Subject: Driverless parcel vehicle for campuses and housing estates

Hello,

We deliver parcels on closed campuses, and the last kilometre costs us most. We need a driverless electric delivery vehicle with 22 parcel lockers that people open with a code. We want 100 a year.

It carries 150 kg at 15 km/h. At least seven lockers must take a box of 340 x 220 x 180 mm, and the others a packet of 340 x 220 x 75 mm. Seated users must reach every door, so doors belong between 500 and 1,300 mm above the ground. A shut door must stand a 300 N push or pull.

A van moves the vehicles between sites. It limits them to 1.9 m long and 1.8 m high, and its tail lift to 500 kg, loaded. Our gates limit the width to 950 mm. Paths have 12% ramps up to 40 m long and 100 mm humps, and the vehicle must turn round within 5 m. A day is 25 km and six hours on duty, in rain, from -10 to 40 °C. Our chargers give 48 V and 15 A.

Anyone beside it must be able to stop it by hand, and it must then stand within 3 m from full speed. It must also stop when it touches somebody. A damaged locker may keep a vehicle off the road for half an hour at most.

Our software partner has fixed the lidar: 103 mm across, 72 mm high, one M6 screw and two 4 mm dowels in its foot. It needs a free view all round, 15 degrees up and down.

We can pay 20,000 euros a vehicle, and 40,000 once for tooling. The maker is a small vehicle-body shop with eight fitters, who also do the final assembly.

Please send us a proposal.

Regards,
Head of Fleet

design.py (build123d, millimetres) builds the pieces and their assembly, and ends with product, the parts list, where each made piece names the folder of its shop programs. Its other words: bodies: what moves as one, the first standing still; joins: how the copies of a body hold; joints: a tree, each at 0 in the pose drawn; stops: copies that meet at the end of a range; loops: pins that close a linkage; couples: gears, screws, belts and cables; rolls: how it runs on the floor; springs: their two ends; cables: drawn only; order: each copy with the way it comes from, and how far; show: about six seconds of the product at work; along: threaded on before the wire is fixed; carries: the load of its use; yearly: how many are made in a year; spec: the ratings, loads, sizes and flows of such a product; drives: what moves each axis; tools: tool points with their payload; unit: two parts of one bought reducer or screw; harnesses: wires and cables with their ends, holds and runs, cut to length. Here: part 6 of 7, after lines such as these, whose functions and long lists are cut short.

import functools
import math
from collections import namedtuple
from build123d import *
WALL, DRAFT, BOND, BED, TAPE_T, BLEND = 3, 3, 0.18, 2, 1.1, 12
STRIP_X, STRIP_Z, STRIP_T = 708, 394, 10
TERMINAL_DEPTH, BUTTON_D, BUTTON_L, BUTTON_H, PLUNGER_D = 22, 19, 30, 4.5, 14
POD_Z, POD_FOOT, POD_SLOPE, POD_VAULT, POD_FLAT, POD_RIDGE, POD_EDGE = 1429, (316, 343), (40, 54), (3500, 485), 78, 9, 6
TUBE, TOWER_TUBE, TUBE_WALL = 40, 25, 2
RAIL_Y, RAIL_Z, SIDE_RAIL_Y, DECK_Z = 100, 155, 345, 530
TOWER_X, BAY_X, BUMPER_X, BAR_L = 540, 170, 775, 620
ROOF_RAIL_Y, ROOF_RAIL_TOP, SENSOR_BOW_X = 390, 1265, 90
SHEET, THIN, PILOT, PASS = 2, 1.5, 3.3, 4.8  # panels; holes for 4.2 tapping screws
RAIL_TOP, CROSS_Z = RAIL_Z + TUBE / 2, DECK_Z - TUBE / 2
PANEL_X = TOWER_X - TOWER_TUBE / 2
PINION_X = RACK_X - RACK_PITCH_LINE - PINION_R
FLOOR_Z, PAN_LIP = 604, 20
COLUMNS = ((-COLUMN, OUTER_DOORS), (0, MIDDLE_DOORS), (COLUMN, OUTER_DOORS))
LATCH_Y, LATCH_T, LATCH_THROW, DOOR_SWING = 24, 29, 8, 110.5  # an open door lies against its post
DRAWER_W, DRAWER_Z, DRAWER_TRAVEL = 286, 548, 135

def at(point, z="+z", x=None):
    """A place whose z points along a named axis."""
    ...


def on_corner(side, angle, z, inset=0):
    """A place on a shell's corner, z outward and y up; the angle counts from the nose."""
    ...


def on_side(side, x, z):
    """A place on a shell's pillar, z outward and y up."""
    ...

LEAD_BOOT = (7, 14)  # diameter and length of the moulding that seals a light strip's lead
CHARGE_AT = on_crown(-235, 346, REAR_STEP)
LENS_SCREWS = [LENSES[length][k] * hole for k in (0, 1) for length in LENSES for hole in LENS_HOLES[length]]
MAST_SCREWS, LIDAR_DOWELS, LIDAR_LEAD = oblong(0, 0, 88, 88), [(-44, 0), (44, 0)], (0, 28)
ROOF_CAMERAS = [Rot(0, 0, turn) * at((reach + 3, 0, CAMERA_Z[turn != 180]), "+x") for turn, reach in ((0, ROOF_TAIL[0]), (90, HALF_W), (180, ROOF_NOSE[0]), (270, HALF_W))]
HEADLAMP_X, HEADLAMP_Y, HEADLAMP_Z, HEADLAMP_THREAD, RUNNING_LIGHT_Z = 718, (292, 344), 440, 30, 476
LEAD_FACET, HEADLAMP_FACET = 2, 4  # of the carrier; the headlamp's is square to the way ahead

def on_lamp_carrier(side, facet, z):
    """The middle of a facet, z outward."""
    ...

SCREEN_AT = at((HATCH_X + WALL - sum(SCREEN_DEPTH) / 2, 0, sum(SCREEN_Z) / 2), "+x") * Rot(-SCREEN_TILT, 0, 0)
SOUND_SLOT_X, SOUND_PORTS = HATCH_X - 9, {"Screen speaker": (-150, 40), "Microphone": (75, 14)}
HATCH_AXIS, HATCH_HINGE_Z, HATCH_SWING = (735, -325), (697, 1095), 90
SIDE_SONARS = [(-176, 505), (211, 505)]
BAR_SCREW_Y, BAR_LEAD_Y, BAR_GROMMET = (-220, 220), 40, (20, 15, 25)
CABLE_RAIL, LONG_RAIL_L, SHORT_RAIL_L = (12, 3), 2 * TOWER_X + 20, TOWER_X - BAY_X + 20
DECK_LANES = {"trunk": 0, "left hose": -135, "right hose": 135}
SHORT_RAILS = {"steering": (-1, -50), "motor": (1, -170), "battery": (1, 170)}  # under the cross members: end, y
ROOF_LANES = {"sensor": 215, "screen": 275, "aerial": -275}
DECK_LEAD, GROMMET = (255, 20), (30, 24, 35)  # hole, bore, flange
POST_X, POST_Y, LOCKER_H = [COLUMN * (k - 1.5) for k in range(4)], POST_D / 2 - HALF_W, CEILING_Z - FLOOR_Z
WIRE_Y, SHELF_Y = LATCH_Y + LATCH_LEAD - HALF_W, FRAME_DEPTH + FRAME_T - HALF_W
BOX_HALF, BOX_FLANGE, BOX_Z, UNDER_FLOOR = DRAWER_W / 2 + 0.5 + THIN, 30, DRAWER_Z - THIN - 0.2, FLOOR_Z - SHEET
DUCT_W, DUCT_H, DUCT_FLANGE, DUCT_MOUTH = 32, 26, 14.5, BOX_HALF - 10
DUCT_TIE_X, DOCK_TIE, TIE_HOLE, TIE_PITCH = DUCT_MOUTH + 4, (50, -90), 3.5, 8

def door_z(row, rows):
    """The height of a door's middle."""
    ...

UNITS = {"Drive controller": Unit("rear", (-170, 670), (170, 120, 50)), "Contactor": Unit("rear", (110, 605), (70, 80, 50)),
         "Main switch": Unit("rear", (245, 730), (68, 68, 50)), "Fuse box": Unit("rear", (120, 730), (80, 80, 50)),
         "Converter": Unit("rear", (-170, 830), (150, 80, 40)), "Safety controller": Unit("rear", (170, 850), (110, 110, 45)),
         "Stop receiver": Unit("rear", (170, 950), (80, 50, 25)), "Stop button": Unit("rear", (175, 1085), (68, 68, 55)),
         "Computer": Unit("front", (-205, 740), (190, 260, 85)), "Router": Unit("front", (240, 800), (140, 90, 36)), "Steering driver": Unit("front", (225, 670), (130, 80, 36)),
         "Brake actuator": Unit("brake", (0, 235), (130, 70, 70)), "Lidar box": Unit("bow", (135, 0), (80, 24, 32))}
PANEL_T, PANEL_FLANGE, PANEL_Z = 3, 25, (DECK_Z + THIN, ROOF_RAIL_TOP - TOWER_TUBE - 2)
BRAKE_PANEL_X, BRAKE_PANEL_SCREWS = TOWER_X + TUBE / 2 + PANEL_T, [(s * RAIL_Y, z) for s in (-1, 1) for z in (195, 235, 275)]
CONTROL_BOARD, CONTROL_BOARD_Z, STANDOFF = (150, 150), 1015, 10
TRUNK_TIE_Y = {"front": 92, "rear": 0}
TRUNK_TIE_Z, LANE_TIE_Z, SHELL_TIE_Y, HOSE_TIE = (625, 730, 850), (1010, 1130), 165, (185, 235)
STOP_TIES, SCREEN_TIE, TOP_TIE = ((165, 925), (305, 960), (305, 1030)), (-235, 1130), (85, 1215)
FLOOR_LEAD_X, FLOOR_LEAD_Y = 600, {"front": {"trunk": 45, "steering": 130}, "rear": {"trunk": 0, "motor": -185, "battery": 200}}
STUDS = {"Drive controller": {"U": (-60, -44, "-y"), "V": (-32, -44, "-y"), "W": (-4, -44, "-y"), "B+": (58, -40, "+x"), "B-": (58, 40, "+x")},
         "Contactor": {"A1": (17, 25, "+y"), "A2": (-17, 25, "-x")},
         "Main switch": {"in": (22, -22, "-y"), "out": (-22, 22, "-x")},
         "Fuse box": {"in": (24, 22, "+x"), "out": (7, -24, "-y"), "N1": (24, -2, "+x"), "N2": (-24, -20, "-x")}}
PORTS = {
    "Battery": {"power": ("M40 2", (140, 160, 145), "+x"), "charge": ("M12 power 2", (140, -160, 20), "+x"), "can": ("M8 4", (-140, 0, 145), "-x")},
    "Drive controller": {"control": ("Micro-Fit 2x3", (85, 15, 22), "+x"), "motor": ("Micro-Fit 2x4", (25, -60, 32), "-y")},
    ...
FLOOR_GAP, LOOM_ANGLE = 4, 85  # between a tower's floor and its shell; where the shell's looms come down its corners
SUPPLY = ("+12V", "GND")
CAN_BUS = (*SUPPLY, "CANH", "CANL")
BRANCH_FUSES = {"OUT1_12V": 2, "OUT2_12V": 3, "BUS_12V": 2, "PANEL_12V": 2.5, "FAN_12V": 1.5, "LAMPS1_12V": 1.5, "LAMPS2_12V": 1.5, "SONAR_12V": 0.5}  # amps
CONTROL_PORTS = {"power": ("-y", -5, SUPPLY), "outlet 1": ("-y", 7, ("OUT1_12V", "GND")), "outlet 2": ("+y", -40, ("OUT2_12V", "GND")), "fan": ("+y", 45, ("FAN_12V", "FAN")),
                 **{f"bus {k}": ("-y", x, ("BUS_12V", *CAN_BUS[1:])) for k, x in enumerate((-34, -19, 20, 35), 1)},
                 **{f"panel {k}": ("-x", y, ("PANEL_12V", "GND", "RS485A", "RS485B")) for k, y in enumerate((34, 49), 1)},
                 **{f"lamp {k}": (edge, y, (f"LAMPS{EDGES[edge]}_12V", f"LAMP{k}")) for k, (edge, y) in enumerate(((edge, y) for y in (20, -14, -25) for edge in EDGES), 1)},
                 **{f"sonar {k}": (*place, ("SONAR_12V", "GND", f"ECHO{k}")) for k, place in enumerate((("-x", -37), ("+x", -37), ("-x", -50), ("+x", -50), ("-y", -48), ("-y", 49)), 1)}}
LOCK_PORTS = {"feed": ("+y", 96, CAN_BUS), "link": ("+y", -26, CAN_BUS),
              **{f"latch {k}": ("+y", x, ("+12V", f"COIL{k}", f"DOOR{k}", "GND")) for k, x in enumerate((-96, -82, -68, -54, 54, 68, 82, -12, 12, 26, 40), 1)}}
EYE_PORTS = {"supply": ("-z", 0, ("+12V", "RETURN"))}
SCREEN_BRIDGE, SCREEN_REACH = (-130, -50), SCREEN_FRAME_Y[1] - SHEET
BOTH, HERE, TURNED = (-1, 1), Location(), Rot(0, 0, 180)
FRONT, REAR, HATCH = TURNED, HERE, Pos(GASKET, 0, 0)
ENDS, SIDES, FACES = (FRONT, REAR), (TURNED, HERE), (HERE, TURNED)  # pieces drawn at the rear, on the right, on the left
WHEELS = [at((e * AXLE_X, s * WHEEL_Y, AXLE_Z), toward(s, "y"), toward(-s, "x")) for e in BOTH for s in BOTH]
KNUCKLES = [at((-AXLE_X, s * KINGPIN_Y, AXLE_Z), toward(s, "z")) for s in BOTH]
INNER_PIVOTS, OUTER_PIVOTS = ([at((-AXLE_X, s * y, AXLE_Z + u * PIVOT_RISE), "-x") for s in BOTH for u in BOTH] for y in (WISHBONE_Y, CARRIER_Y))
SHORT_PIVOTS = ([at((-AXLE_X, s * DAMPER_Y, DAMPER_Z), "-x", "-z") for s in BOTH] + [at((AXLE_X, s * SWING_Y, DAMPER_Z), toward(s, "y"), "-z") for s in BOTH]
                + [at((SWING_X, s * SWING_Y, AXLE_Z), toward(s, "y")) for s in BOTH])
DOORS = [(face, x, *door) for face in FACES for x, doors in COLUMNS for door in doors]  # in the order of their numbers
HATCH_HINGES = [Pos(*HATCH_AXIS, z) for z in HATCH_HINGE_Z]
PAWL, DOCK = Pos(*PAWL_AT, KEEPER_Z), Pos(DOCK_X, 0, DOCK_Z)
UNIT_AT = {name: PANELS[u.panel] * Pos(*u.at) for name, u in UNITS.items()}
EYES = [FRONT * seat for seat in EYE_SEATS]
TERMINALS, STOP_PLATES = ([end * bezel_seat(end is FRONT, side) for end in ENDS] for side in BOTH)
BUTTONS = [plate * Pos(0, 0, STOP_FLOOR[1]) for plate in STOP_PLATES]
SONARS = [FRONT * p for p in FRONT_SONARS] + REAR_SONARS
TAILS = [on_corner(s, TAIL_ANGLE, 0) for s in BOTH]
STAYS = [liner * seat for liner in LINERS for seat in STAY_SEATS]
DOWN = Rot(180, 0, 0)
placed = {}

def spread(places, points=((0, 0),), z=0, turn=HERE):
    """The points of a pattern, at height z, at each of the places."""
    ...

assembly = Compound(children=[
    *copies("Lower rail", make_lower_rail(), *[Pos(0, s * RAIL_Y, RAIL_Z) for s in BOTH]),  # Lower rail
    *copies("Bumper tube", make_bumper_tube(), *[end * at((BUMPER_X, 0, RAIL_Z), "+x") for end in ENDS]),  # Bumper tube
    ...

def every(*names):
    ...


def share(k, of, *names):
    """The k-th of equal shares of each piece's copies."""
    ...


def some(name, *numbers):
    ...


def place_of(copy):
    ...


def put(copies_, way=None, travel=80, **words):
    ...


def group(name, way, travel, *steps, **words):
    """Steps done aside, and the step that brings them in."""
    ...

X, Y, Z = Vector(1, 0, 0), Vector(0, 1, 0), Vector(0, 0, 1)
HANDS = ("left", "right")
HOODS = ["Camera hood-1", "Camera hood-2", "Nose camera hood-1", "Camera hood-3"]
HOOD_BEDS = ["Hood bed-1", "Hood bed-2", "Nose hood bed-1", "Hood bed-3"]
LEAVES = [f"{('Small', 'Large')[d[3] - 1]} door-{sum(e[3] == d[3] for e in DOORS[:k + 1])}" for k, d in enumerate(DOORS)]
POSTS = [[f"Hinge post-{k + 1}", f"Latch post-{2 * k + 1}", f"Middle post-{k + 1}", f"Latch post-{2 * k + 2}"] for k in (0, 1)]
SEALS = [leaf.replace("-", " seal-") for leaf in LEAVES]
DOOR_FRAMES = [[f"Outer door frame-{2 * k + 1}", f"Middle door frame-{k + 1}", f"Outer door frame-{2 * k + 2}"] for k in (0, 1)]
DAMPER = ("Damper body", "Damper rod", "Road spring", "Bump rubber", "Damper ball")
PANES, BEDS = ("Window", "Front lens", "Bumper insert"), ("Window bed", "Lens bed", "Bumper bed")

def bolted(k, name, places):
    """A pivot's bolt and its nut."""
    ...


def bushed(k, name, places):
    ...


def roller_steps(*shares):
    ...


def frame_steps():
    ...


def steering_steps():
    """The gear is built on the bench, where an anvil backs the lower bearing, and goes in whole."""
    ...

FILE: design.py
def front_corner_steps(k):
    out, hand = Y * BOTH[k], HANDS[k]
    one = lambda *names: share(k, 2, *names)
    steps = []
    for n in (2 * k, 2 * k + 1):
        steps += [*group(f"wishbone {n + 1}", out, 200, put(f"Wishbone web-{n + 1}"), put(f"Wishbone sleeve-{n + 1}", -out), put(share(n, 4, "Wishbone eye"), out), *bushed(n, "Wishbone", INNER_PIVOTS),
                         put(f"Wishbone pivot tube-{n + 1}", X, 130)),
                  *bolted(n, "Inner pivot", INNER_PIVOTS)]
    return [*steps, *group(f"{hand} carrier", out, 150, put(one("Carrier")), *bushed(2 * k, "Carrier", OUTER_PIVOTS), *bushed(2 * k + 1, "Carrier", OUTER_PIVOTS)),
            put(share(k, 4, *DAMPER), out, 250), *bolted(2 * k, "Outer pivot", OUTER_PIVOTS), *bolted(2 * k + 1, "Outer pivot", OUTER_PIVOTS), *bolted(k, "Short pivot", SHORT_PIVOTS),
            *group(f"{hand} knuckle", out, 80, put(one("Knuckle")), put(one("Caliper bracket"), -X), put(one("Steering arm"), X), *bushed(k, "Kingpin", KNUCKLES)),
            put(one("Kingpin"), Z, 135), put(one("Kingpin nut"), -Z),
            *group(f"{hand} hub", out, 100, put(one("Hub")), put(share(2 * k, 4, "Hub bearing inner", "Hub bearing outer"), -out), put(one("Bearing spacer"), out),
                   put(share(2 * k + 1, 4, "Hub bearing inner", "Hub bearing outer"), out), put(one("Brake disc"), -out), put(one("Disc screw"), -out)),
            put(one("Brake caliper"), -X, 60), put(one("Caliper screw"), -out, 30),
            put(one("Spindle washer"), out), put(one("Spindle nut"), out), put(one("Ball spacer"), Z, 20),
            *group(f"{hand} tie rod", X, 60, put(one("Tie rod")), put(f"Jam nut-{2 * k + 1}", Y), put(f"Jam nut-{2 * k + 2}", -Y),
                   put(share(2 * k, 4, "Rod end", "Rod end ball"), -out), put(share(2 * k + 1, 4, "Rod end", "Rod end ball"), out)),
            put(one("Inner joint screw", "Outer joint screw"), Z), put(one("Outer joint nut"), -Z, 30)]


def rear_axle_steps():
    arms = [s for k in (0, 1) for s in group(f"trailing arm {k + 1}", -Z, 80, put(f"Trailing arm-{k + 1}"), *bushed(k, "Trailing arm", SHORT_PIVOTS[4:]), put(f"Arm pivot tube-{k + 1}", Y))]
    return [put(every("Transaxle case", "Differential", "Layshaft", "Input shaft", "Half shaft", "Axle bearing", "Axle seal"), path=[[0, 0, 40], [0, 600, 0]]),
            put(every("Drive stator", "Drive rotor", "Parking brake", "Release arm", "Motor encoder"), path=[[0, -30, 0], [0, 0, 30], [0, -500, 0]]), put(every("Drive motor screw"), -Y, 200),
            *arms, put(every("Axle cap"), Z), put(every("Axle clamp screw"), -Z),
            *(s for k in (0, 1) for s in (*bolted(k + 4, "Short pivot", SHORT_PIVOTS), put(share(k + 2, 4, *DAMPER), X, 80),
                                          *bolted(k + 2, "Short pivot", SHORT_PIVOTS), put(f"Cap pivot bolt-{k + 1}", path=[[0, -66 * BOTH[k], 0], [600, 0, 0]]), put(f"Cap pivot nut-{k + 1}", Y * BOTH[k], 25)))]


def tower_steps(k):
    out, panel = X * BOTH[k], ("front", "rear")[k]
    one = lambda *names: share(k, 2, *names)
    here = lambda *names: [copy for copy in every(*names) if PANEL_X - PANEL_T - 1 < place_of(copy).position.dot(out)]
    nuts = here("Clinch nut")
    if k:
        units = [*group("brake panel", X, 80, put("Brake panel-1"), put(nuts[8:], -X)), put(every("Brake panel screw"), X), put(here(*UNITS), X), put(every("Release housing", "Release lever"), X),
                 put(here("Unit screw", "Unit bolt", "Release screw"), X, 300)]
        on_floor = [put("Release grommet-1", Z)]
    else:
        units = [*(put(copy, path=[[-10, 0, 0], [0, 0, 260], [-300, 0, 0]]) for copy in here(*UNITS)[::-1]), put(every("Front unit bolt"), X, 20),
                 put("Stereo camera-1", -X), put(every("Camera screw"), X, 45)]
        on_floor = [put("Speaker-1", Z), put(every("Speaker screw"), Z), put(every("Speaker nut"), -Z)]
    return [*group(f"{panel} floor", out, 60, put(f"{panel.title()} floor-1"), put(here("Floor grommet", "Fan"), Z), put(one("Floor seal"), out, 300), *on_floor,
                   put(one("Air filter", "Filter mat"), -Z), put(one("Fan screw"), Z), put(one("Fan nut"), -Z)),
            *group(f"{panel} bulkhead", None, 0, put(f"{panel.title()} bulkhead-1"), put(one("Control standoff"), -out), put(nuts[:8], -X), path=[list(-out * (PANEL_FLANGE + 0.5)), [0, -900, 0]]),
            put(one("Bulkhead screw"), -out, 20), put(one("Foot screw"), Z), *units, put(one("Control board"), out),
            put(one("Control board screw"), out), put(one("Bumper grommet"), -out, 30), put(one("Contact rail", "Contact bar"), out), put(one("Contact bar screw"), -out)]


def pillar_steps(k):
    inward, keypad, plate = X * -BOTH[k], TERMINALS[k], STOP_PLATES[k]
    one = lambda *names: share(k, 2, *names)
    return [put(one("Shell block"), inward), put(one("Shell insert"), inward),
            put(one("Terminal", "Terminal display"), keypad), put(one("Terminal clamp"), keypad * DOWN), put(one("Terminal screw"), keypad * DOWN),
            *group(f"stop plate {k + 1}", plate, 80, put(one("Stop bezel")), put(one("Push button", "Button plunger"), plate), put(one("Button nut"), plate * DOWN),
                   put(one("Stop gasket"), plate), put(one("Stop plate"), plate), put(one("Plate retainer"), plate * DOWN))]


def sonar_steps(*numbers):
    return [put(f"Sonar-{n}", SONARS[n - 1]) for n in numbers]

def screen_door_steps():
    """The door is hung standing open."""
    way_out = [[-60, 0, 0], [-50, 45, 0], [0, 0, 700]]
    return [*group("screen door", None, 0, put("Screen frame-1"), put(every("Hinge arm"), -X), *bushed(0, "Hinge", HATCH_HINGES), *bushed(1, "Hinge", HATCH_HINGES),
                   put("Screen frame bed-1", in_place="poured"), put("Screen door-1", X, 150), put(every(*SOUND_PORTS), path=[[0, 0, 2], [-100, 0, 0]]), put(every("Screen gasket", "Face camera"), -X),
                   put("Touchscreen-1", -X, 150), *(put(share(k, 2, "Screen screw"), Y * s, 20) for k, s in enumerate(BOTH)), put(share(2, 3, "Key lock", "Lock plug"), X), put("Lock ring-3", -X),
                   turn={"at": list(HATCH_HINGES[0].position), "axis": [0, 0, -1], "angle": HATCH_SWING}, path=[[0, 55, 0], [200, 0, 0]]),
            put(every("Hinge pin", "Hinge stop"), path=[[0, 0, 43], *way_out]), put(every("Hinge nut"), path=[[0, 0, -14], *way_out]), put("Lock cam-1", path=way_out)]


def body_steps():
    lamps = [s for k, hand in enumerate(HANDS) for s in group(f"{hand} lamp", X, 300, put(f"Lamp carrier {hand}-1"), put(f"Running light-{k + 1}", FRONT * on_lamp_carrier(-BOTH[k], LEAD_FACET, 0)),
                                                                put(f"Headlamp-{k + 1}", -X), put(f"Headlamp nut-{k + 1}", X))]
    tails = [s for k, hand in enumerate(HANDS) for s in (put(f"Tail light-{k + 1}", TAILS[k]), put(every(f"Tail lens {hand}", f"Signal lens {hand}"), TAILS[k]))]
    return [*group("nose", -X, 400, put("Front shell-1"), put(every(*BEDS), in_place="poured"), put(every(*PANES), X, 300), put("Port hood-1", X, 300), put("Port glass-1", -X), *lamps,
                   *group("face", X, 300, put("Face mask-1"), put(every("Eye ring", "Text matrix", "Mask tape"), -X), put(every("Matrix screw"), X),
                          *(put(share(k, 2, name), eye * DOWN) for name in ("Eye post", "Eye board", "Eye screw") for k, eye in enumerate(EYES))),
                   *pillar_steps(0), *sonar_steps(1, 2), put(every("Plate spacer"), -X), put("Number plate-1", -X), put(every("Plate screw"), -X), put(every("Plate nut"), X)),
            put(share(0, 2, "Shell screw"), X, 45), put("Service cover-1", X), put(every("Cover screw"), X, 20),
            *group("tail", X, 400, put("Rear shell-1"), put("Brake light guide-1", X), put("Brake light-1", -X, 300), *tails,
                   *(put(f"Lens {name}-{k + 1}", place * DOWN, 30) for k, place in enumerate(LENS_SCREWS) for name in ("washer", "screw")),
                   put(every("Tail potting"), in_place="poured"), put("Charge socket-1", CHARGE_AT), put("Socket nut-1", CHARGE_AT * DOWN), *sonar_steps(3, 4, 5, 6),
                   put("Door gasket-1", X), *pillar_steps(1)),
            put(share(1, 2, "Shell screw"), -X, 45), *screen_door_steps(),
            put(["Skirt left-1", "Header-1"], -Y), put(["Skirt right-1", "Header-2"], Y), put(every("Skirt screw", "Header screw"), Z), put(every("Sill screw"), -Z),
            *(put(share(k, 2, "Side sonar"), Y * s) for k, s in enumerate(BOTH)),
            *group("roof", Z, 220, put("Roof-1"), put(every("Roof block"), -Z), put(every("Roof insert", "Roof seal"), -Z), put(HOOD_BEDS, in_place="poured"),
                   *(step for k, place in enumerate(ROOF_CAMERAS) for step in (put(HOODS[k], place * Rot(-45, 0, 0)), put(f"Roof camera-{k + 1}", place)))),
            put(every("Roof washer"), -Z), put(every("Roof screw"), -Z),
            *group("mast", Z, 60, put("Mast-1"), put("Mast seal-1", -Z), put("Mast plug-1", X), put(every("Lidar dowel", "Lidar seal"), Z), put("Lidar-1", Z), put("Lidar screw-1", -Z), put("Lidar cap-1", Z), put("Sun shade-1", Z), put(every("Shade screw"), Z)),
            put(every("Mast screw"), path=[[0, 0, -400], [0, -600, 0]])]


def locker_steps():
    steps = [put("Locker floor-1"), put(every("Lower roller block", "Locker tang"), -Z), put(every("Partition"), Z), put(every("Back wall"), Z, 600)]
    for row in (2, 3, 4):
        steps.append(put([f"Shelf-{k + 1}" for k, door in enumerate(d for d in DOORS if d[2]) if door[2] == row], Z, 400))
    steps += [put(POSTS[0], -Y, 120), put(POSTS[1], Y, 120), put(DOOR_FRAMES[0], -Y), put(DOOR_FRAMES[1], Y),
              put("Locker ceiling-1", Z), put(every("Locker runner"), Z), put(every("Upper cheek"), Z), *roller_steps((0, 3), (1, 3)), put(every("Cable bush"), -Z, 30)]
    drawers = []
    for k, s in enumerate(BOTH):
        one = lambda *names: share(k, 2, *names)
        steps += [put(one("Latch", "Latch bolt"), path=[[45 * s, 0, 0], [0, 120 * s, 0]]), put(one("Latch screw"), X * s, 40)]
        for n in range(11 * k, 11 * k + 11):
            steps += group(f"door {n + 1:02}", Y * s, 80, put(LEAVES[n]), put(f"Striker-{n + 1}", Y * -s), put(SEALS[n], Y * -s),
                           aside={f"Latch bolt-{n + 1}": [0, 0, LATCH_THROW]})
        steps += [put(one("Door washer", "Top washer"), Y * s), put(one("Hinge rod"), Z, 600), put(one("Retainer washer"), -Z, 12), put(one("Rod retainer"), -Z, 12)]
        drawers += group(f"{HANDS[k]} drawer", Z, 80, put(one("Lock drawer")), put(one("Drawer seal"), Z), put(one("Lock standoff"), -Z), put(share(k, 3, "Key lock", "Lock plug"), Y * s), put(f"Lock ring-{k + 1}", Y * -s, 22),
                         put(one("Drawer cam"), Z), put(one("Lock board"), Z), put(one("Lock board screw"), Z))
    steps += [put(every("Long duct", "Short duct"), -Z),
              *group("lock box", -Z, 80, put("Lock box-1"), put(every("Drawer stop"), -Z), put("Dock plug-1", X), put(every("Dock rivet"), -X, 30), *drawers),
              put(every("Floor rivet"), -Z)]
    return [*group("locker block", -Y, 900, *steps), put("Locker pawl-1", -Y, 250, turn={"at": list(PAWL.position), "axis": [-1, 0, 0], "angle": 10}), put("Pawl screw-1", -X, 30)]


def wheel_steps(k):
    return [put(share(k, 4, "Tyre", "Rim"), WHEELS[k], 200), put(share(k, 4, "Wheel bolt"), WHEELS[k]),
            *group(f"wheel cover {k + 1}", WHEELS[k], 80, put(f"Wheel cover-{k + 1}"), put(f"Wheel inlay-{k + 1}", WHEELS[k]), put(share(k, 4, "Cover clip"), WHEELS[k] * DOWN))]


order = [*frame_steps(), *steering_steps(), *front_corner_steps(0), *front_corner_steps(1), *rear_axle_steps(),
         put("Battery-1", -Y, 700), *(put(some("Battery bolt", 2 * k + 1, 2 * k + 2), path=[[0, 0, 60], [0, 300 * s, 0]]) for k, s in enumerate(BOTH)), put(every("Battery nut"), -Z),
         *tower_steps(0), *tower_steps(1),
         put("Inertial unit-1", -Y, 120), put(every("Antenna", "Lidar box"), Z), put(every("Unit screw")[-2:], Z), put(every("Sensor screw"), -Z),
         put("Deck-1", -Y, 900), *(s for k in (0, 1) for s in group(f"guide {k + 1}", Z, 80, put(f"Locker guide-{k + 1}"), put(share(k, 2, "Lower cheek"), Z))),
         put(every("Deck grommet", "Dock socket"), Z), put(every("Deck screw", "Dock screw"), Z), put(every("Stud nut"), X), put(every("Stud cap"), X),
         put(share(0, 2, "Arch liner"), -Y, 200), put(share(1, 2, "Arch liner"), Y, 200), *(put(share(k, 2, "Liner screw"), path=[[0, 0, -40], [0, 300 * s, 0]]) for k, s in enumerate(BOTH)),
         *(put(screw, path=[[round(v, 3) for v in Plane(stay).z_dir * 40], [0, math.copysign(300, stay.position.Y), 0]]) for screw, stay in zip(every("Stay screw"), STAYS)),
         *body_steps(), *locker_steps(), put(every("Locker washer"), Y), put(every("Locker bolt"), Y, 150), *(s for k in range(4) for s in wheel_steps(k))]

# ---- Wiring
# 48 V: battery (60 Ah, fused) - main switch - fuse box. 50 A - contactor - drive controller (40 A, 110 A for a minute) - phases, encoder and parking brake (Motor loom).
#       7.5 A - steering driver (5 A, 15 A peak in the phases) - steering motor, Hall sensors (Steering loom) and angle sensor. 7.5 A - converter (5.7 A).
#       3 A - the drive controller's key input, through which it charges its capacitors before the contactor closes, and the parking brake's supply.
# 12 V: converter (30 A). Behind 7.5 A each: computer 6 A, brake actuator 3 A (8 A for a second), front control board 5.9 A, rear one 5.2 A (6.2 A with a latch); behind 3 A: safety controller.
#       The control boards have a self-resetting fuse in each branch (BRANCH_FUSES): lamps, eyes, displays and sonars (Nose and Tail looms), fans and router (Main loom), lidar box (Sensor loom), touchscreen (Screen loom),
#       and the lock boards, which pulse one 1 A latch at a time (Latch looms). With its key, staff draw a lock board out and can fire each latch from a 12 V pack.
#       48 V plugs are XT30 and 12 V plugs Mini-Fit, so that they can't be swapped. Under the tower floors every end is a sealed plug (M8, M12, M40, Deutsch) or a moulded lead.
# The computer feeds cameras, inertial unit (Sensor and Screen looms) and the warning speaker (Speaker lead); the touchscreen feeds the speaker and microphone over it.
#       CAN joins the computer to drives, brake, battery and boards. Each antenna has a 5G and a satellite coax.
# Stops: the plates on two opposite pillars, both contact bars, the radio receiver, the service button and the computer's watchdog go to the safety controller.
#       A trip latches. It takes RUN from the brake actuator, which then brakes all four wheels; opens both torque-off channels; and drops the contactor, whose mirror contact it checks.
#       The rear circuit's limiter leaves that axle 15% of the braking: 250 N, where it grips 600 dry and 380 wet. The vehicle stands after 1.1 s at most.
#       The parking brake's only supply (PARKING_48V) comes from ahead of the contactor through the off-delayed output, and the drive controller keeps the brake lifted while the motor turns:
#       it closes at standstill, or 2.5 s after the trip, and never adds to a stop from speed.
#       The steering stays live. The remote operator resets a trip; a pressed bar then allows only creeping away from it.

FREE_LENGTHS = {  # of each harness's spans, in the order of its runs
    "Battery leads": [175, 200, 180, 165, 200],
    "Switch link": [60],
    "Fuse link": [56],
    "Contactor link": [190],
    "Negative link": [195],
    "Network lead": [250],
    "Charge lead": [290, 200, 200, 135],
    "Motor loom": [250, 220, 155, 250, 90, 100, 85, 85],
    "Steering loom": [185, 185, 180, 120, 135],
    "Angle sensor lead": [165, 275, 375],
    **dict.fromkeys(("Rear hose left", "Rear hose right"), [130, 270]),
    **dict.fromkeys(("Front hose left", "Front hose right"), [200, 110, 135, 135, 145, 145, 145, 135, 135, 110, 330]),
    "Main loom": [125, 110, 305, 140, 130, 125, 135, 110, 110, 120, 135, 285, 110, 125, 265, 290, 85, 165, 85, 185, 160, 165, 210, 235, 230, 80, 90, 120, 120, 165, 75, 160, 265, 145, 135,
                  170, 155, 125, 115, 190, 105, 210, 255, 200, 150, 155, 180, 150, 155, 180, 90, 100, 95, 95, 105, 110, 110, 215, 255, 200, 240, 155, 180, 240, 155, 180, 325, 285, 340, 200],
    "Stop loom": [145, 75, 110, 95, 175],
    "Screen loom": [125, 260, 165, 155, 165, 165, 155, 165, 295, 180, 215, 780, 120, 115, 135, 120, 135, 335, 270, 135],
    "Sensor loom": [125, 260, 165, 155, 165, 165, 155, 165, 140, 370, 135, 260, 135, 405, 135, 160, 310, 230, 145, 205, 215, 225, 135, 295],
    "Lidar lead": [250],
    "Aerial loom": [125, 260, 165, 155, 165, 165, 165, 265, 160, 250, 160, 275, 160, 255],
    "Stereo lead": [165],
    "Nose loom 1": [395, 186, 90, 350, 235, 145, 155, 268, 240, 100, 95, 95, 105, 100, 110],
    "Nose loom 2": [395, 186, 90, 235, 145, 155, 268, 95, 95, 105, 100],
    "Tail loom 1": [395, 186, 90, 210, 320, 170, 232, 245, 100, 95, 105, 110, 95, 95],
    "Tail loom 2": [395, 186, 90, 320, 175, 232, 95, 105, 110, 95],
    **dict.fromkeys(("Latch loom 1", "Latch loom 4"), [120, 180, 120, 180, 90, 170, 90, 160, 90, 155, 210]),
    **dict.fromkeys(("Latch loom 2", "Latch loom 5"), [120, 235, 165, 90, 175, 90, 185, 270]),
    **dict.fromkeys(("Latch loom 3", "Latch loom 6"), [145, 155, 160, 180, 120, 190, 90, 195, 90, 210, 90, 228, 210]),
    "Dock lead": [130, 395],
    "Lock link": [445, 445],
    "Speaker lead": [160],
    "Screen speaker lead": [60],
    "Microphone lead": [60],
}
STAND_OFF, COLOURS = 6, {**dict.fromkeys(("+12V", *BRANCH_FUSES), "red"), "+48V": "orange", "GND": "black", "CANH": "yellow", "CANL": "green", "RS485A": "violet", "RS485B": "grey"}
CABLE_D = {(2, 0.14): 3.5, (3, 0.14): 3.5, (4, 0.14): 3.9, (6, 0.14): 4.6, (2, 0.25): 4.2, (4, 0.25): 4.8, (2, 0.75): 5.6, (3, 0.75): 5.7, (2, 1.5): 6.9, (2, 2.5): 8.3}  # by cores and mm2
ROOF_TIE_X = (-470, -310, -160, 0, 160, 310, 470)
PHASES, HALLS = ("U", "V", "W"), ("+5V", "0V", "HALL1", "HALL2", "HALL3")


def listed(vector):
    return [round(v, 3) for v in vector]


def end_at(copy, kind, place, **words):
    plane = Plane(place)
    return {"on": copy, "by": kind, "at": listed(plane.origin), "out": listed(plane.z_dir), "row": listed(plane.x_dir), **words}


def port(copy, name="lead", **words):
    kind, point, out = PORTS[copy.rsplit("-", 1)[0]][name]
    return end_at(copy, kind, place_of(copy) * at(point, out), **words)


def button_tabs(k):
    """The two break contacts behind a stop plate."""
    tabs = spread([BUTTONS[k]], [(x, y) for x in (-3.5, 3.5) for y in (-4, 4)], -BUTTON_L)
    return port(f"Push button-{k + 1}", "contacts", pins={str(n): listed(tab.position) for n, tab in enumerate(tabs, 1)})


def ring(name, stud):
    x, y, way = STUDS[name][stud]
    return end_at(name + "-1", "ring M6", UNIT_AT[name] * at((x, y, UNITS[name].size[2]), way, "+z"))


def header(copy, name, **words):
    ports = {"Control": CONTROL_PORTS, "Lock": LOCK_PORTS, "Eye": EYE_PORTS}[copy.split()[0]]
    return {"board": copy, "ref": f"J{list(ports).index(name) + 1}", "keyed": "printed sleeve", **words}


def tie(copy, point, along):
    return {"tie": copy, "at": listed(point), "along": listed(along)}


def tape(copy, point, along):
    return {"by": "tape", "on": copy, "at": listed(point), "along": listed(along)}


def breakout(point, along):
    return {"at": listed(point), "along": listed(along)}


def tower(k, x, u, z):
    """A point of the front (0) or rear (1) tower."""
    return [BOTH[k] * x, BOTH[k] * u, z]


def bulkhead_tie(k, u, z, along=Z, off=STAND_OFF):
    return tie(("Front bulkhead-1", "Rear bulkhead-1")[k], tower(k, PANEL_X + off, u, z), along)


def rail_tie(rail, x, off=STAND_OFF):
    """A tie on a lane of the deck or the roof, or on a short rail."""
    lanes = {**DECK_LANES, **ROOF_LANES}
    copy, y = (f"Long cable rail-{list(lanes).index(rail) + 1}", lanes[rail]) if rail in lanes else (f"Short cable rail-{list(SHORT_RAILS).index(rail) + 1}", SHORT_RAILS[rail][1])
    return tie(copy, (x, y, ROOF_RAIL_TOP + CABLE_RAIL[1] + off if rail in ROOF_LANES else DECK_Z - TUBE - CABLE_RAIL[1] - off), X)


def grommet(k, name, dx=0, du=0):
    """The way up through a tower's floor."""
    u = FLOOR_LEAD_Y[("front", "rear")[k]][name] + du
    return [tower(k, FLOOR_LEAD_X + dx, u, DECK_Z + dz) for dz in (-6, 8)]


def core_colour(k, net):
    return COLOURS.get(net.split(">")[0], ("brown", "blue", "white", "pink", "grey", "violet")[k])


def wired(a, b, nets, size="AWG22", amps=0.5, pins=(1, 1)):
    """A wire for each net, on rising pins at both ends."""
    return [[net, f"{a}.{pins[0] + k}", f"{b}.{pins[1] + k}", f"{size} {core_colour(k, net)}", amps] for k, net in enumerate(nets)]


def jacketed(a, b, nets, amps=0.05, pins=(1, 1), mm2=0.14):
    """A cable with a core for each net. Its round jacket seals in the gland of an M8 or M12 plug."""
    return {"kind": f"{len(nets)}x{mm2} cable", "d": CABLE_D[len(nets), mm2], "from": a, "to": b,
            "cores": [[net, str(pins[0] + k), str(pins[1] + k), core_colour(k, net), amps] for k, net in enumerate(nets)]}


def screened(a, b, nets, pins=(1, 1), mm2=0.14, amps=0.1):
    cores = [[net, str(pins[0] + k), str(pins[1] + k), ("white", "brown", "green", "yellow", "grey", "pink")[k], amps] for k, net in enumerate(nets)]
    return {"kind": f"{len(nets)}x{mm2} screened twisted cable", "d": {0.14: 3.4, 0.34: 4.4}[mm2] + 0.2 * len(nets), "from": a, "to": b, "cores": cores}


def ready(a, b, kind):
    return {"kind": kind, "d": {"coax": 2.8, "USB cable": 4, "Cat6": 5.5, "HDMI cable": 5, "brake hose 6x3": 6}[kind], "from": a, "to": b}


def harness(name, after, ends, holds, runs, wires=(), cables=(), braided=0):
    """Runs name their ends, holds and points; the free lengths are put in between. The first few runs are braided."""
    lengths, laid = iter(FREE_LENGTHS.get(name, ())), []
    for k, run in enumerate(runs):
        via = [item for node in run[:-1] for item in ((node, next(lengths, 0)) if isinstance(node, str) else (listed(node),))] + [run[-1]]
        laid.append({"via": via, "cover": "braid"} if k < braided else via)
    return {"name": name, "after": after, "ends": ends, "holds": holds, "runs": laid, "wires": list(wires), "cables": list(cables)}


def lead(name, after, first, last, *way, wires=(), cables=()):
    """A harness of one run from end "a" to end "b", by way of points and holds."""
    holds = {f"hold {k}": node for k, node in enumerate(way) if isinstance(node, dict)}
    return harness(name, after, {"a": first, "b": last}, holds, [["a", *(f"hold {k}" if isinstance(node, dict) else node for k, node in enumerate(way)), "b"]], wires, cables)


def power_harnesses(after):
    heavy = lambda a, b, net, pins=(1, 1): wired(a, b, [net], "10 mm2 silicone", 40, pins)
    links = {"Switch link": (("Main switch", "out"), ("Fuse box", "in"), "+48V"), "Fuse link": (("Fuse box", "out"), ("Contactor", "A1"), "+48V"),
             "Contactor link": (("Contactor", "A2"), ("Drive controller", "B+"), "+48V"), "Negative link": (("Fuse box", "N2"), ("Drive controller", "B-"), "GND")}
    rail_side = lambda x: tie("Lower rail-1", (x, -RAIL_Y - TUBE / 2 - 4, RAIL_Z), X)
    return [
        harness("Battery leads", after, {"battery": port("Battery-1", "power"), "plus": ring("Main switch", "in"), "minus": ring("Fuse box", "N1")},
                {"front": rail_tie("battery", 300), "rear": rail_tie("battery", 490), "fork": breakout((FLOOR_LEAD_X, FLOOR_LEAD_Y["rear"]["battery"], 560), Z)},
                [["battery", "front", "rear", (575, 188, 484), *grommet(1, "battery"), "fork"], ["fork", "plus"], ["fork", (590, 192, 695), "minus"]],
                heavy("battery", "plus", "+48V") + heavy("battery", "minus", "GND", (2, 1)), braided=1),
        *(lead(name, after, ring(*a), ring(*b), wires=heavy("a", "b", net)) for name, (a, b, net) in links.items()),
        lead("Charge lead", "@tail", port("Charge socket-1"), port("Battery-1", "charge"), (725, -200, 290), (725, -140, 200), rail_side(660), rail_side(470), rail_side(280),
             cables=[jacketed("a", "b", ("+48V", "GND"), 15, mm2=2.5)]),
        harness("Motor loom", after, {"motor": port("Drive stator-1", "phases"), "brake": port("Parking brake-1"), "encoder": port("Motor encoder-1"),
                                      "signals": port("Drive controller-1", "motor"), **{phase: ring("Drive controller", phase) for phase in PHASES}},
                {"tie": rail_tie("motor", 495, 9), "fork": breakout((FLOOR_LEAD_X, FLOOR_LEAD_Y["rear"]["motor"], 540), Z)},
                [["motor", (380, -120, 466), "tie"], ["brake", (370, -168, 456), "tie"], ["tie", (578, -180, 482), grommet(1, "motor")[0], "fork"], ["encoder", (332, -204, 412), (400, -178, 462), "tie"],
                 *(["fork", end] for end in ("signals", *PHASES))],
                [wire for k, phase in enumerate(PHASES, 1) for wire in wired("motor", phase, [phase], "6 mm2 silicone", 40, (k, 1))] + wired("brake", "signals", ("BRAKE+", "BRAKE-"), "AWG22 silicone", pins=(1, 7)),
                [screened("encoder", "signals", ("+5V", "0V", "A", "B", "Z", "THERMISTOR"))], braided=3),
        harness("Steering loom", after, {"motor": port("Steering motor-1", "motor"), "hall": port("Steering motor-1", "hall"), "phases": port("Steering driver-1", "motor"), "sensors": port("Steering driver-1", "hall")},
                {"tie": rail_tie("steering", -490), "fork": breakout(tower(0, FLOOR_LEAD_X - 3, FLOOR_LEAD_Y["front"]["steering"] - 4, 540), Z)},
                [["tie", (-570, -95, 482), grommet(0, "steering", -3, -4)[0], "fork"], ["motor", "tie"], ["hall", "tie"], ["fork", "phases"], ["fork", "sensors"]],
                cables=[jacketed("motor", "phases", PHASES, 5, mm2=0.75), screened("hall", "sensors", HALLS)], braided=1),
        lead("Angle sensor lead", after, port("Angle sensor-1"), port("Steering driver-1", "angle"), (PINION_X - 30, -12, 140), tie("Lower rail-1", (-420, TUBE / 2 + 3 - RAIL_Y, RAIL_Z), X),
             (-505, -72, 190), tie("Frame post-1", (-TOWER_X, TUBE / 2 + 3 - RAIL_Y, 350), Z), (-580, -85, 440), *grommet(0, "steering", 3, 7), cables=[screened("a", "b", ("+5V", "0V", "CLOCK", "DATA"))]),
    ]


def brake_hoses(k, after):
    s, hand, hose = BOTH[k], HANDS[k], [ready("a", "b", "brake hose 6x3")]
    post = lambda e: tie(f"Frame post-{4 + 3 * e + k}", (e * TOWER_X, s * (RAIL_Y + TUBE / 2 + 4), 420), Z)
    return [lead(f"Rear hose {hand}", after, port("Brake actuator-1", f"{hand} rear"), port("Transaxle case-1", hand), tie("Brake panel-1", (BRAKE_PANEL_X + 4, s * HOSE_TIE[0], HOSE_TIE[1]), Y),
                 (545, s * 268, 230), (510, s * 230, 225), (475, s * 225, 224), cables=hose),
            lead(f"Front hose {hand}", after, port("Brake actuator-1", f"{hand} front"), port(f"Brake caliper-{k + 1}", "hose"), (575, s * 122, 355), post(1),
                 *(rail_tie(f"{hand} hose", x, 4) for x in (470, 340, 210, 70, -70, -210, -340, -470)), post(-1), (-530, s * 140, 290), (-495, s * 200, 228), cables=hose)]


def contacts(name):
    """The nets of a stop's two break contacts."""
    return [f"{name}{channel}{side}" for channel in (1, 2) for side in "AB"]


def stop_loom(after):
    ends = {"safety": port("Safety controller-1", "stops"), "button": port("Stop button-1", "contacts"), "plate": button_tabs(1), "radio": port("Stop receiver-1", "contacts")}
    cables = [jacketed(name, "safety", [*contacts(name.upper()), *SUPPLY * (name == "radio")], 0.1, (1, 1 + 4 * k)) for k, name in enumerate(list(ends)[1:])]
    return harness("Stop loom", after, ends, {name: bulkhead_tie(1, *point) for name, point in zip(("low", "high"), STOP_TIES[1:])},
                   [["safety", "low", "high"], ["low", (540, 280, 935), "radio"], ["high", "button"], ["high", (590, 305, 1075), "plate"]], cables=cables)


def main_loom(after):
    trunk = {f"trunk {k}": rail_tie("trunk", x, 10) for k, x in enumerate((-480, -345, -220, -100, 30, 135, 240, 350, 480), 1)}
    ends = {"fuses": port("Fuse box-1", "branches"), "coil": port("Contactor-1", "coil"), "drive": port("Drive controller-1", "control"), "brake": port("Brake actuator-1", "plug"),
            "48 V": port("Converter-1", "in"), "12 V": port("Converter-1", "out", fitted_in_place=True), "plate": button_tabs(0),
            **{name: port("Safety controller-1", name, fitted_in_place=True) for name in ("io", "control")}, "battery": port("Battery-1", "can"), "lockers": port("Dock socket-1", "plug"),
            "computer": port("Computer-1", "power"), "computer bus": port("Computer-1", "can"), "router": port("Router-1", "power"),
            "steering": port("Steering driver-1", "power"), "steering bus": port("Steering driver-1", "can")}
    holds = {**trunk, **{f"plate {k}": bulkhead_tie(0, *point, Z if k else Y, 4) for k, point in enumerate(STOP_TIES)}}
    rise = lambda k: [tower(k, 578, 30 * (1 - k), 482), *grommet(k, "trunk")]
    runs = [["front 3", "front 2", "front 1", *rise(0)[::-1], *trunk, *rise(1), "rear 1", "rear 2", "rear 3"], ["trunk 9", (570, 0, 425), "brake"],
            ["trunk 6", (225, 16, 478), (*DECK_LEAD, DECK_Z - 10), (*DECK_LEAD, DECK_Z + 8), "lockers"],
            ["rear 1", "coil"], ["rear 1", "drive"], *(["rear 2", end] for end in ("fuses", "48 V", "12 V", "io", "control")),
            *(["front 1", end] for end in ("computer", "computer bus", "steering")), ["front 2", "steering bus"], ["front 2", "router"],
            ["front 3", "plate 0", "plate 1", "plate 2", tower(0, 570, 305, 1078), "plate"], ["trunk 4", (-205, 0, 410), "battery"]]
    wires = [*wired("fuses", "drive", ["KEY"], pins=(5, 5)), *wired("fuses", "control", ["KEY"], pins=(6, 5)), *wired("control", "drive", ["PARKING_48V"], pins=(6, 6)),
             *wired("control", "brake", ["RUN"], amps=0.05, pins=(7, 5))]
    feeds = (("computer", 6, 1.5), ("brake", 3, 0.75), ("front power", 5.9, 1.5), ("rear power", 5.2, 0.75), ("io", 0.8, 0.25))  # amps, mm2
    cables = [jacketed("fuses", "48 V", ("+48V", "GND"), 5.7, mm2=0.75), jacketed("fuses", "steering", ("+48V", "GND"), 4, (3, 1), 0.75),
              *(jacketed("12 V", to, SUPPLY, amps, (2 * k + 1, 1), mm2) for k, (to, amps, mm2) in enumerate(feeds)),
              *(screened(a, b, CAN_BUS[2:], (3, pin)) for a, b, pin in (("front bus 1", "computer bus", 1), ("front bus 2", "rear bus 2", 3), ("front bus 3", "battery", 1), ("front bus 4", "steering bus", 1),
                                                                      ("rear bus 3", "drive", 1))),
              screened("rear bus 1", "lockers", CONTROL_PORTS["bus 1"][2], mm2=0.34, amps=0.3), screened("rear bus 4", "brake", CAN_BUS[2:], (3, 3), 0.34),
              jacketed("front outlet 1", "router", CONTROL_PORTS["outlet 1"][2], 0.7), jacketed("coil", "io", ("COIL+", "COIL-"), 0.5, (1, 11)),
              *(jacketed(a, b, nets, pins=pins) for a, b, nets, pins in (("plate", "io", contacts("NOSE"), (1, 3)), ("coil", "control", ("MIRROR_A", "MIRROR_B"), (3, 1)), ("control", "drive", ("STO1", "STO2"), (3, 3)),
                                                                        ("control", "computer bus", ("WATCHDOG", "RESET", "TRIPPED"), (8, 3))))]
    for k, (e, end) in enumerate(zip(BOTH, ("front", "rear"))):
        inside = TUBE / 2 + 3 - RAIL_Y
        holds.update({f"{end} {n}": bulkhead_tie(k, TRUNK_TIE_Y[end], z, off=11) for n, z in enumerate(TRUNK_TIE_Z, 1)})
        for name in (name for name, (edge, *_) in CONTROL_PORTS.items() if edge == "-y" and (end, name) != ("rear", "outlet 1")):
            ends[f"{end} {name}"] = header(f"Control board-{k + 1}", name)
            runs.append([f"{end} 3", f"{end} {name}"])
        ends[f"{end} edge"] = port(f"Contact rail-{k + 1}", "plug")
        holds.update({f"{end} post": tape(("Frame post-2", "Frame post-7")[k], tower(k, TOWER_X, inside, 330), Z), f"{end} rail": tie(f"Lower rail-{2 - k}", tower(k, 640, inside, RAIL_Z), X)})
        runs.append([f"trunk {1 + 8 * k}", f"{end} post", tower(k, 548, inside + 2, 185), tower(k, 570, inside + 2, 179), f"{end} rail", tower(k, 735, BAR_LEAD_Y, RAIL_Z), f"{end} edge"])
        cables.append(jacketed(f"{end} edge", "io", (f"EDGE{k + 1}A", f"EDGE{k + 1}B"), 0.01, (1, 7 + 2 * k)))
        for n, s in enumerate(BOTH):
            name, x = f"{end} {HANDS[n]} sonar", e * BAY_X + TUBE / 2 + 3
            ends[name], holds[name + " tie"] = port(f"Side sonar-{1 + 2 * n + k}", "plug"), tape(f"Cross member-{2 + k}", (x, s * 270, CROSS_Z - 10), Y)
            holds[name + " tape"] = tape(f"Cross member-{2 + k}", (x, s * 120, CROSS_Z - 10), Y)
            runs.append([f"trunk {4 + 4 * k}", (x + 16, s * 45, CROSS_Z - 14), name + " tape", name + " tie", (x, s * 325, CROSS_Z - 34), (SIDE_SONARS[k][0], s * 372, CROSS_Z - 62), name])
            cables.append(jacketed(f"{end} sonar {5 + n}", name, CONTROL_PORTS[f"sonar {5 + n}"][2], 0.03))
    for k, end in enumerate(("front", "rear")):
        ends.update({f"{end} fan plug": header(f"Control board-{k + 1}", "fan"), f"{end} fan": port(f"Fan-{k + 1}", "plug")})
        runs += [[f"{end} 3", tower(k, 570, 60, 950), tower(k, 565, 50, 1110), f"{end} fan plug"], [f"{end} 1", tower(k, 585, -60, 575), f"{end} fan"]]
        cables.append(jacketed(f"{end} fan plug", f"{end} fan", CONTROL_PORTS["fan"][2], 0.42))
    return harness("Main loom", after, ends, holds, runs, wires, cables, braided=3)


def roof_harness(lane, after, stations, links, wires=(), holds=(), onward=(), joining=(), cables=()):
    """Up the front bulkhead and along a roof rail. A link is (name, near end, far end, kind, tie where it leaves, points and holds...); it joins at the lowest tie, or at the one named."""
    u = -ROOF_LANES[lane]
    ties = {**{name: bulkhead_tie(0, u, z) for name, z in zip(("low", "high"), LANE_TIE_Z)}, **{f"roof {k}": rail_tie(lane, x, 4.5) for k, x in enumerate(stations, 1)}}
    runs, ends = [["low", "high", tower(0, 575, u, 1255), *list(ties)[2:], *onward]], {}
    for name, near, far, _, *way in links:
        ends.update({name + " plug": near, name: far})
        runs += [[name + " plug", *dict(joining).get(name, ["low"])], [*way, name]]
    return harness(f"{lane.title()} loom", after, ends, {**ties, **dict(holds)}, runs, wires, [*cables, *(ready(name + " plug", name, kind) for name, _, _, kind, *_ in links if kind)], braided=1)


def screen_loom(after):
    """It crosses the rear bulkhead to the hinges' side, and hangs in a loop between the bulkhead and the back of the screen."""
    computer = lambda name: port("Computer-1", name, keyed="colour ring")
    screen = Plane(HATCH * SCREEN_AT)
    holds = {**{f"top {k}": bulkhead_tie(1, -s * TOP_TIE[0], TOP_TIE[1], Y) for k, s in enumerate(BOTH, 1)},
             "wall": bulkhead_tie(1, *SCREEN_TIE), "door": {**tie("Touchscreen-1", screen.from_local_coords((*SCREEN_BRIDGE, -54.5)), screen.y_dir), "after": "@screen door"}}
    links = [("video", computer("video"), port("Touchscreen-1", "video"), "HDMI cable", "door"), ("touch", computer("touch"), port("Touchscreen-1", "touch"), "USB cable", "door"),
             ("face", computer("face"), port("Face camera-1", "usb"), "USB cable", "door", (650, -45, 980), (650, -5, 1070)),
             ("supply", header("Control board-2", "outlet 2"), port("Touchscreen-1", "power"), None, "door")]
    return roof_harness("screen", after, ROOF_TIE_X, links, wired("supply plug", "supply", CONTROL_PORTS["outlet 2"][2], amps=2.1), holds,
                        [(555, 255, 1277), (572, 195, 1255), "top 1", "top 2", (545, -210, 1200), "wall", (565, -225, 990), (595, -205, 830), (650, -165, 775), "door"], {"supply": [(545, -190, 1170), "wall"]})


def data_harnesses(after):
    computer = lambda name: port("Computer-1", name, keyed="colour ring")
    camera_ways = (["roof 7", (660, 40, 1295)], ["roof 3", (-20, 300, 1298)], ["roof 1", (-660, 40, 1295)], ["roof 4", "bow 1", "bow 2", (20, -310, 1295)])
    return [
        roof_harness("sensor", after, ROOF_TIE_X, [
            *((f"camera {k}", computer(f"camera {k}"), port(f"Roof camera-{k}", "coax"), "coax", *way) for k, way in enumerate(camera_ways, 1)),
            ("lidar", computer("lidar"), port("Lidar box-1", "network"), "Cat6", "roof 2"),
            ("supply", header("Control board-1", "outlet 2"), port("Lidar box-1", "power"), None, "roof 2"),
            ("inertial", computer("inertial"), port("Inertial unit-1", "usb"), "USB cable", "roof 3", (-70, 205, 1280), (-10, 140, 1283))],
            cables=[jacketed("supply plug", "supply", CONTROL_PORTS["outlet 2"][2], 0.75, mm2=0.25)],
            holds={f"bow {k}": tie("Roof bow-4", (SENSOR_BOW_X, y, ROOF_RAIL_TOP + 3), Y) for k, y in ((1, 110), (2, -180))}, joining={"supply": [tower(0, 540, -75, 1112), tower(0, 540, -180, 1095), "high"]}),
        # The lidar's own lead hangs down through the mast, and is plugged from the empty locker bay.
        lead("Lidar lead", "@mast", port("Lidar-1"), port("Lidar box-1", "lidar"), (*LIDAR_LEAD, POD_Z - 8),
             cables=[{"kind": "6x0.25 screened twisted cable", "d": 5.5, "from": "a", "to": "b", "cores": [[net, str(pin), str(pin), colour, 0.75 if net in SUPPLY else 0.02] for pin, (net, colour) in
                      enumerate(zip(("TX+", "TX-", "RX+", "RX-", *SUPPLY), ("white", "orange", "grey", "blue", "red", "black")), 1)]}]),
        roof_harness("aerial", after, ROOF_TIE_X[:5], [(f"{band} {k}", port("Router-1", f"{band} {k}", keyed="colour ring"), port(f"Antenna-{k}", band, keyed="colour ring"), "coax", f"roof {3 * k - 1}")
                                                       for band in PORTS["Antenna"] for k in (1, 2)]),
        lead("Network lead", after, port("Computer-1", "network"), port("Router-1", "network"), cables=[ready("a", "b", "Cat6")]),
        lead("Stereo lead", after, port("Computer-1", "stereo"), port("Stereo camera-1", "usb"), cables=[ready("a", "b", "USB cable")]),
        lead("Speaker lead", after, port("Computer-1", "speaker"), port("Speaker-1"), cables=[jacketed("a", "b", ("AUDIO+", "AUDIO-"), 0.5)]),
        *(lead(f"{name} lead", "Touchscreen-1", port("Touchscreen-1", name), port(f"{name}-1"), cables=[jacketed("a", "b", nets, 0.3)])
          for name, nets in zip(SOUND_PORTS, (("VOICE+", "VOICE-"), ("+5V", "0V", "MIC")))),
    ]


def shell_harness(k, n):
    """The lamps, displays and sonars on one side of the nose (k = 0) or tail (k = 1)."""
    s, shell = BOTH[n], ("Front shell-1", "Rear shell-1")[k]
    holds = {"tie": bulkhead_tie(k, s * SHELL_TIE_Y, CONTROL_BOARD_Z, Y), "pillar": tape(shell, (ENDS[k] * on_side(s, 620, 780) * Pos(0, 0, -WALL - 5)).position, Z),
             **{name: tape(shell, (ENDS[k] * on_corner(s, LOOM_ANGLE, z, WALL + 5)).position, Z) for name, z in (("corner", 600), ("under", DECK_Z - 13))}}
    links = [("panel 1", port(f"Terminal-{k + 1}", "bus"), "tie", tower(k, 575, s * 250, CONTROL_BOARD_Z + 10))] * (1 - n)
    inward = lambda angle, z, inset: (ENDS[k] * on_corner(s, angle, z, inset)).position
    if k:
        links += [(f"lamp {n + 3}", port(f"Tail light-{n + 1}"), "pillar", inward(80, 670, 22), inward(52, 636, 38)), (f"sonar {n + 1}", port(f"Sonar-{3 + 3 * n}", "plug"), "under", inward(66, 450, 90)),
                  (f"sonar {n + 3}", port(f"Sonar-{4 + n}", "plug"), "under", tower(k, 660, s * 360, 485), tower(k, 695, s * 190, 492))]
        links += [("lamp 1", end_at("Brake light-1", "lead", on_corner(s, 30, STRIP_Z + STRIP_T / 2, 17) * DOWN), "under", inward(70, 415, 45), inward(42, 400, 55))] * (1 - n)
    else:
        links += [(f"lamp {n + 1}", header(f"Eye board-{n + 1}", "supply"), "tie", tower(k, 580, s * 195, 1035), tower(k, 680, s * 140, 1090)),
                  (f"lamp {n + 3}", port(f"Headlamp-{2 - n}"), "under", inward(84, 500, 40), inward(60, 455, 80)), (f"sonar {n + 1}", port(f"Sonar-{n + 1}", "plug"), "corner", inward(72, 552, 85)),
                  (f"lamp {n + 5}", end_at(f"Running light-{2 - n}", "lead", FRONT * on_lamp_carrier(s, LEAD_FACET, RUNNING_LIGHT_Z) * DOWN * Pos(0, 0, LEAD_BOOT[1])),
                   "under", inward(84, 500, 40), tower(k, 690, s * 250, 485))]
        links += [("panel 2", port("Text matrix-1", "bus"), "tie", tower(k, 580, s * 190, 1000), tower(k, 690, s * 30, 950))] * (1 - n)
    ends, runs, cables = {}, [["tie", tower(k, 580, s * 250, 975), tower(k, 630, s * 370, 880), "pillar", "corner", "under"]], []
    for name, device, *way in links:
        ends.update({name + " plug": header(f"Control board-{k + 1}", name, fitted_in_place=device.get("by") == "lead"), name: device})
        runs = [runs[0], [*way, name], *runs[1:], [name + " plug", "tie"]]
        nets = [f"{a}>{b}" for a, b in zip(CONTROL_PORTS[name][2], EYE_PORTS["supply"][2])] if "board" in device else CONTROL_PORTS[name][2]
        amps, mm2 = {"panel": (1.25 if name == "panel 2" else 0.5, 0.25), "lamp": (0.42, 0.14), "sonar": (0.03, 0.14)}[name.split()[0]]
        cables.append(jacketed(name + " plug", name, nets, amps, mm2=mm2))
    if k:
        ends["amber plug"] = header("Control board-2", f"lamp {n + 5}", fitted_in_place=True)
        runs.append(["amber plug", "tie"])
        cables.append(jacketed("amber plug", f"lamp {n + 3}", CONTROL_PORTS[f"lamp {n + 5}"][2], 0.5, (1, 3)))
    return harness(f"{('Nose', 'Tail')[k]} loom {n + 1}", ("@nose", "@tail")[k], ends, holds, runs, cables=cables, braided=1)

def latch_harness(k, column):
    """The leads of one column's latches: down its post, along a duct, and in a loop that follows the drawer."""
    spot = lambda *point: (FACES[k] * Pos(*point)).position
    x, s, low = POST_X[column + 1], BOTH[column > 0], UNDER_FLOOR - DUCT_H + THIN + 5
    channel, lane, later = f"{('Short', 'Long')[column > 0]} duct-{k + 1}", WIRE_Y + BOTH[column != 1] * TIE_PITCH / 2, {"after": "Long duct-1"}
    holds = {"mouth": {**tie(channel, spot(s * DUCT_TIE_X, lane, low), X), **later},
             **{f"tape {n}": {**tape(channel, spot(u, lane + 4, low), X), **later} for n, u in enumerate((280, 430) * (column == 2), 1)}}
    trunk = [*holds, spot(x - 6 * s, WIRE_Y, low + 6), spot(x, WIRE_Y, FLOOR_Z + 10)]
    ends, runs, cables = {}, [], []
    for n, (_, door_x, row, rows) in reversed(list(enumerate(DOORS[:11], 1))):
        if door_x == COLUMNS[column][0]:
            name = f"latch {n}"
            _, along, nets = LOCK_PORTS[name]
            if row < 4:
                holds[f"fork {n}"] = breakout(spot(x + 3, WIRE_Y, door_z(row, rows) - 40), Z)
                trunk.append(f"fork {n}")
            ends.update({name + " plug": header(f"Lock board-{k + 1}", name, **later), name: port(f"Latch-{11 * k + n}", "plug")})
            runs += [[name + " plug", spot(along + 8 * s, WIRE_Y + 72, low - 6), spot(along + 26 * s, WIRE_Y + 40, low + 8), "mouth"], [trunk[-1], spot(x + 3, WIRE_Y, door_z(row, rows) - 14), name]]
            cables.append(jacketed(name + " plug", name, nets, 0.1))
    return harness(f"Latch loom {3 * k + column + 1}", "Locker runner-1", ends, holds, [trunk, *runs], cables=cables)


def lock_leads():
    """From the dock to the left board, and on to the right one."""
    in_box = lambda point, along: tie("Lock box-1", (*point, DRAWER_Z + 4), along)
    bus = {"cables": [screened("a", "b", CAN_BUS, mm2=0.34, amps=0.3)]}
    loop = [(-50, -225, 580), (-125, -160, 585), (-40, -80, 568)]
    return [lead("Dock lead", "@lock box", port("Dock plug-1"), header("Lock board-1", "feed"), in_box(DOCK_TIE, X), (-25, -115, 575), (-10, -190, 588), (75, -225, 580), **bus),
            lead("Lock link", "@lock box", header("Lock board-1", "link"), header("Lock board-2", "link"), *loop, in_box((0, 0), Y), *((-x, -y, z) for x, y, z in loop[::-1]), **bus)]


harnesses = []
if placed:
    wiring_step = "Deck screw-1"
    harnesses = [*power_harnesses(wiring_step), *brake_hoses(0, wiring_step), *brake_hoses(1, wiring_step), main_loom(wiring_step), stop_loom(wiring_step), screen_loom(wiring_step), *data_harnesses(wiring_step),
                 *(shell_harness(k, n) for k in (0, 1) for n in (0, 1)), *(latch_harness(k, column) for k in (0, 1) for column in range(3)), *lock_leads()]

product = {
    "name": "Autonomous delivery vehicle with 22 parcel lockers", "yearly": 100,
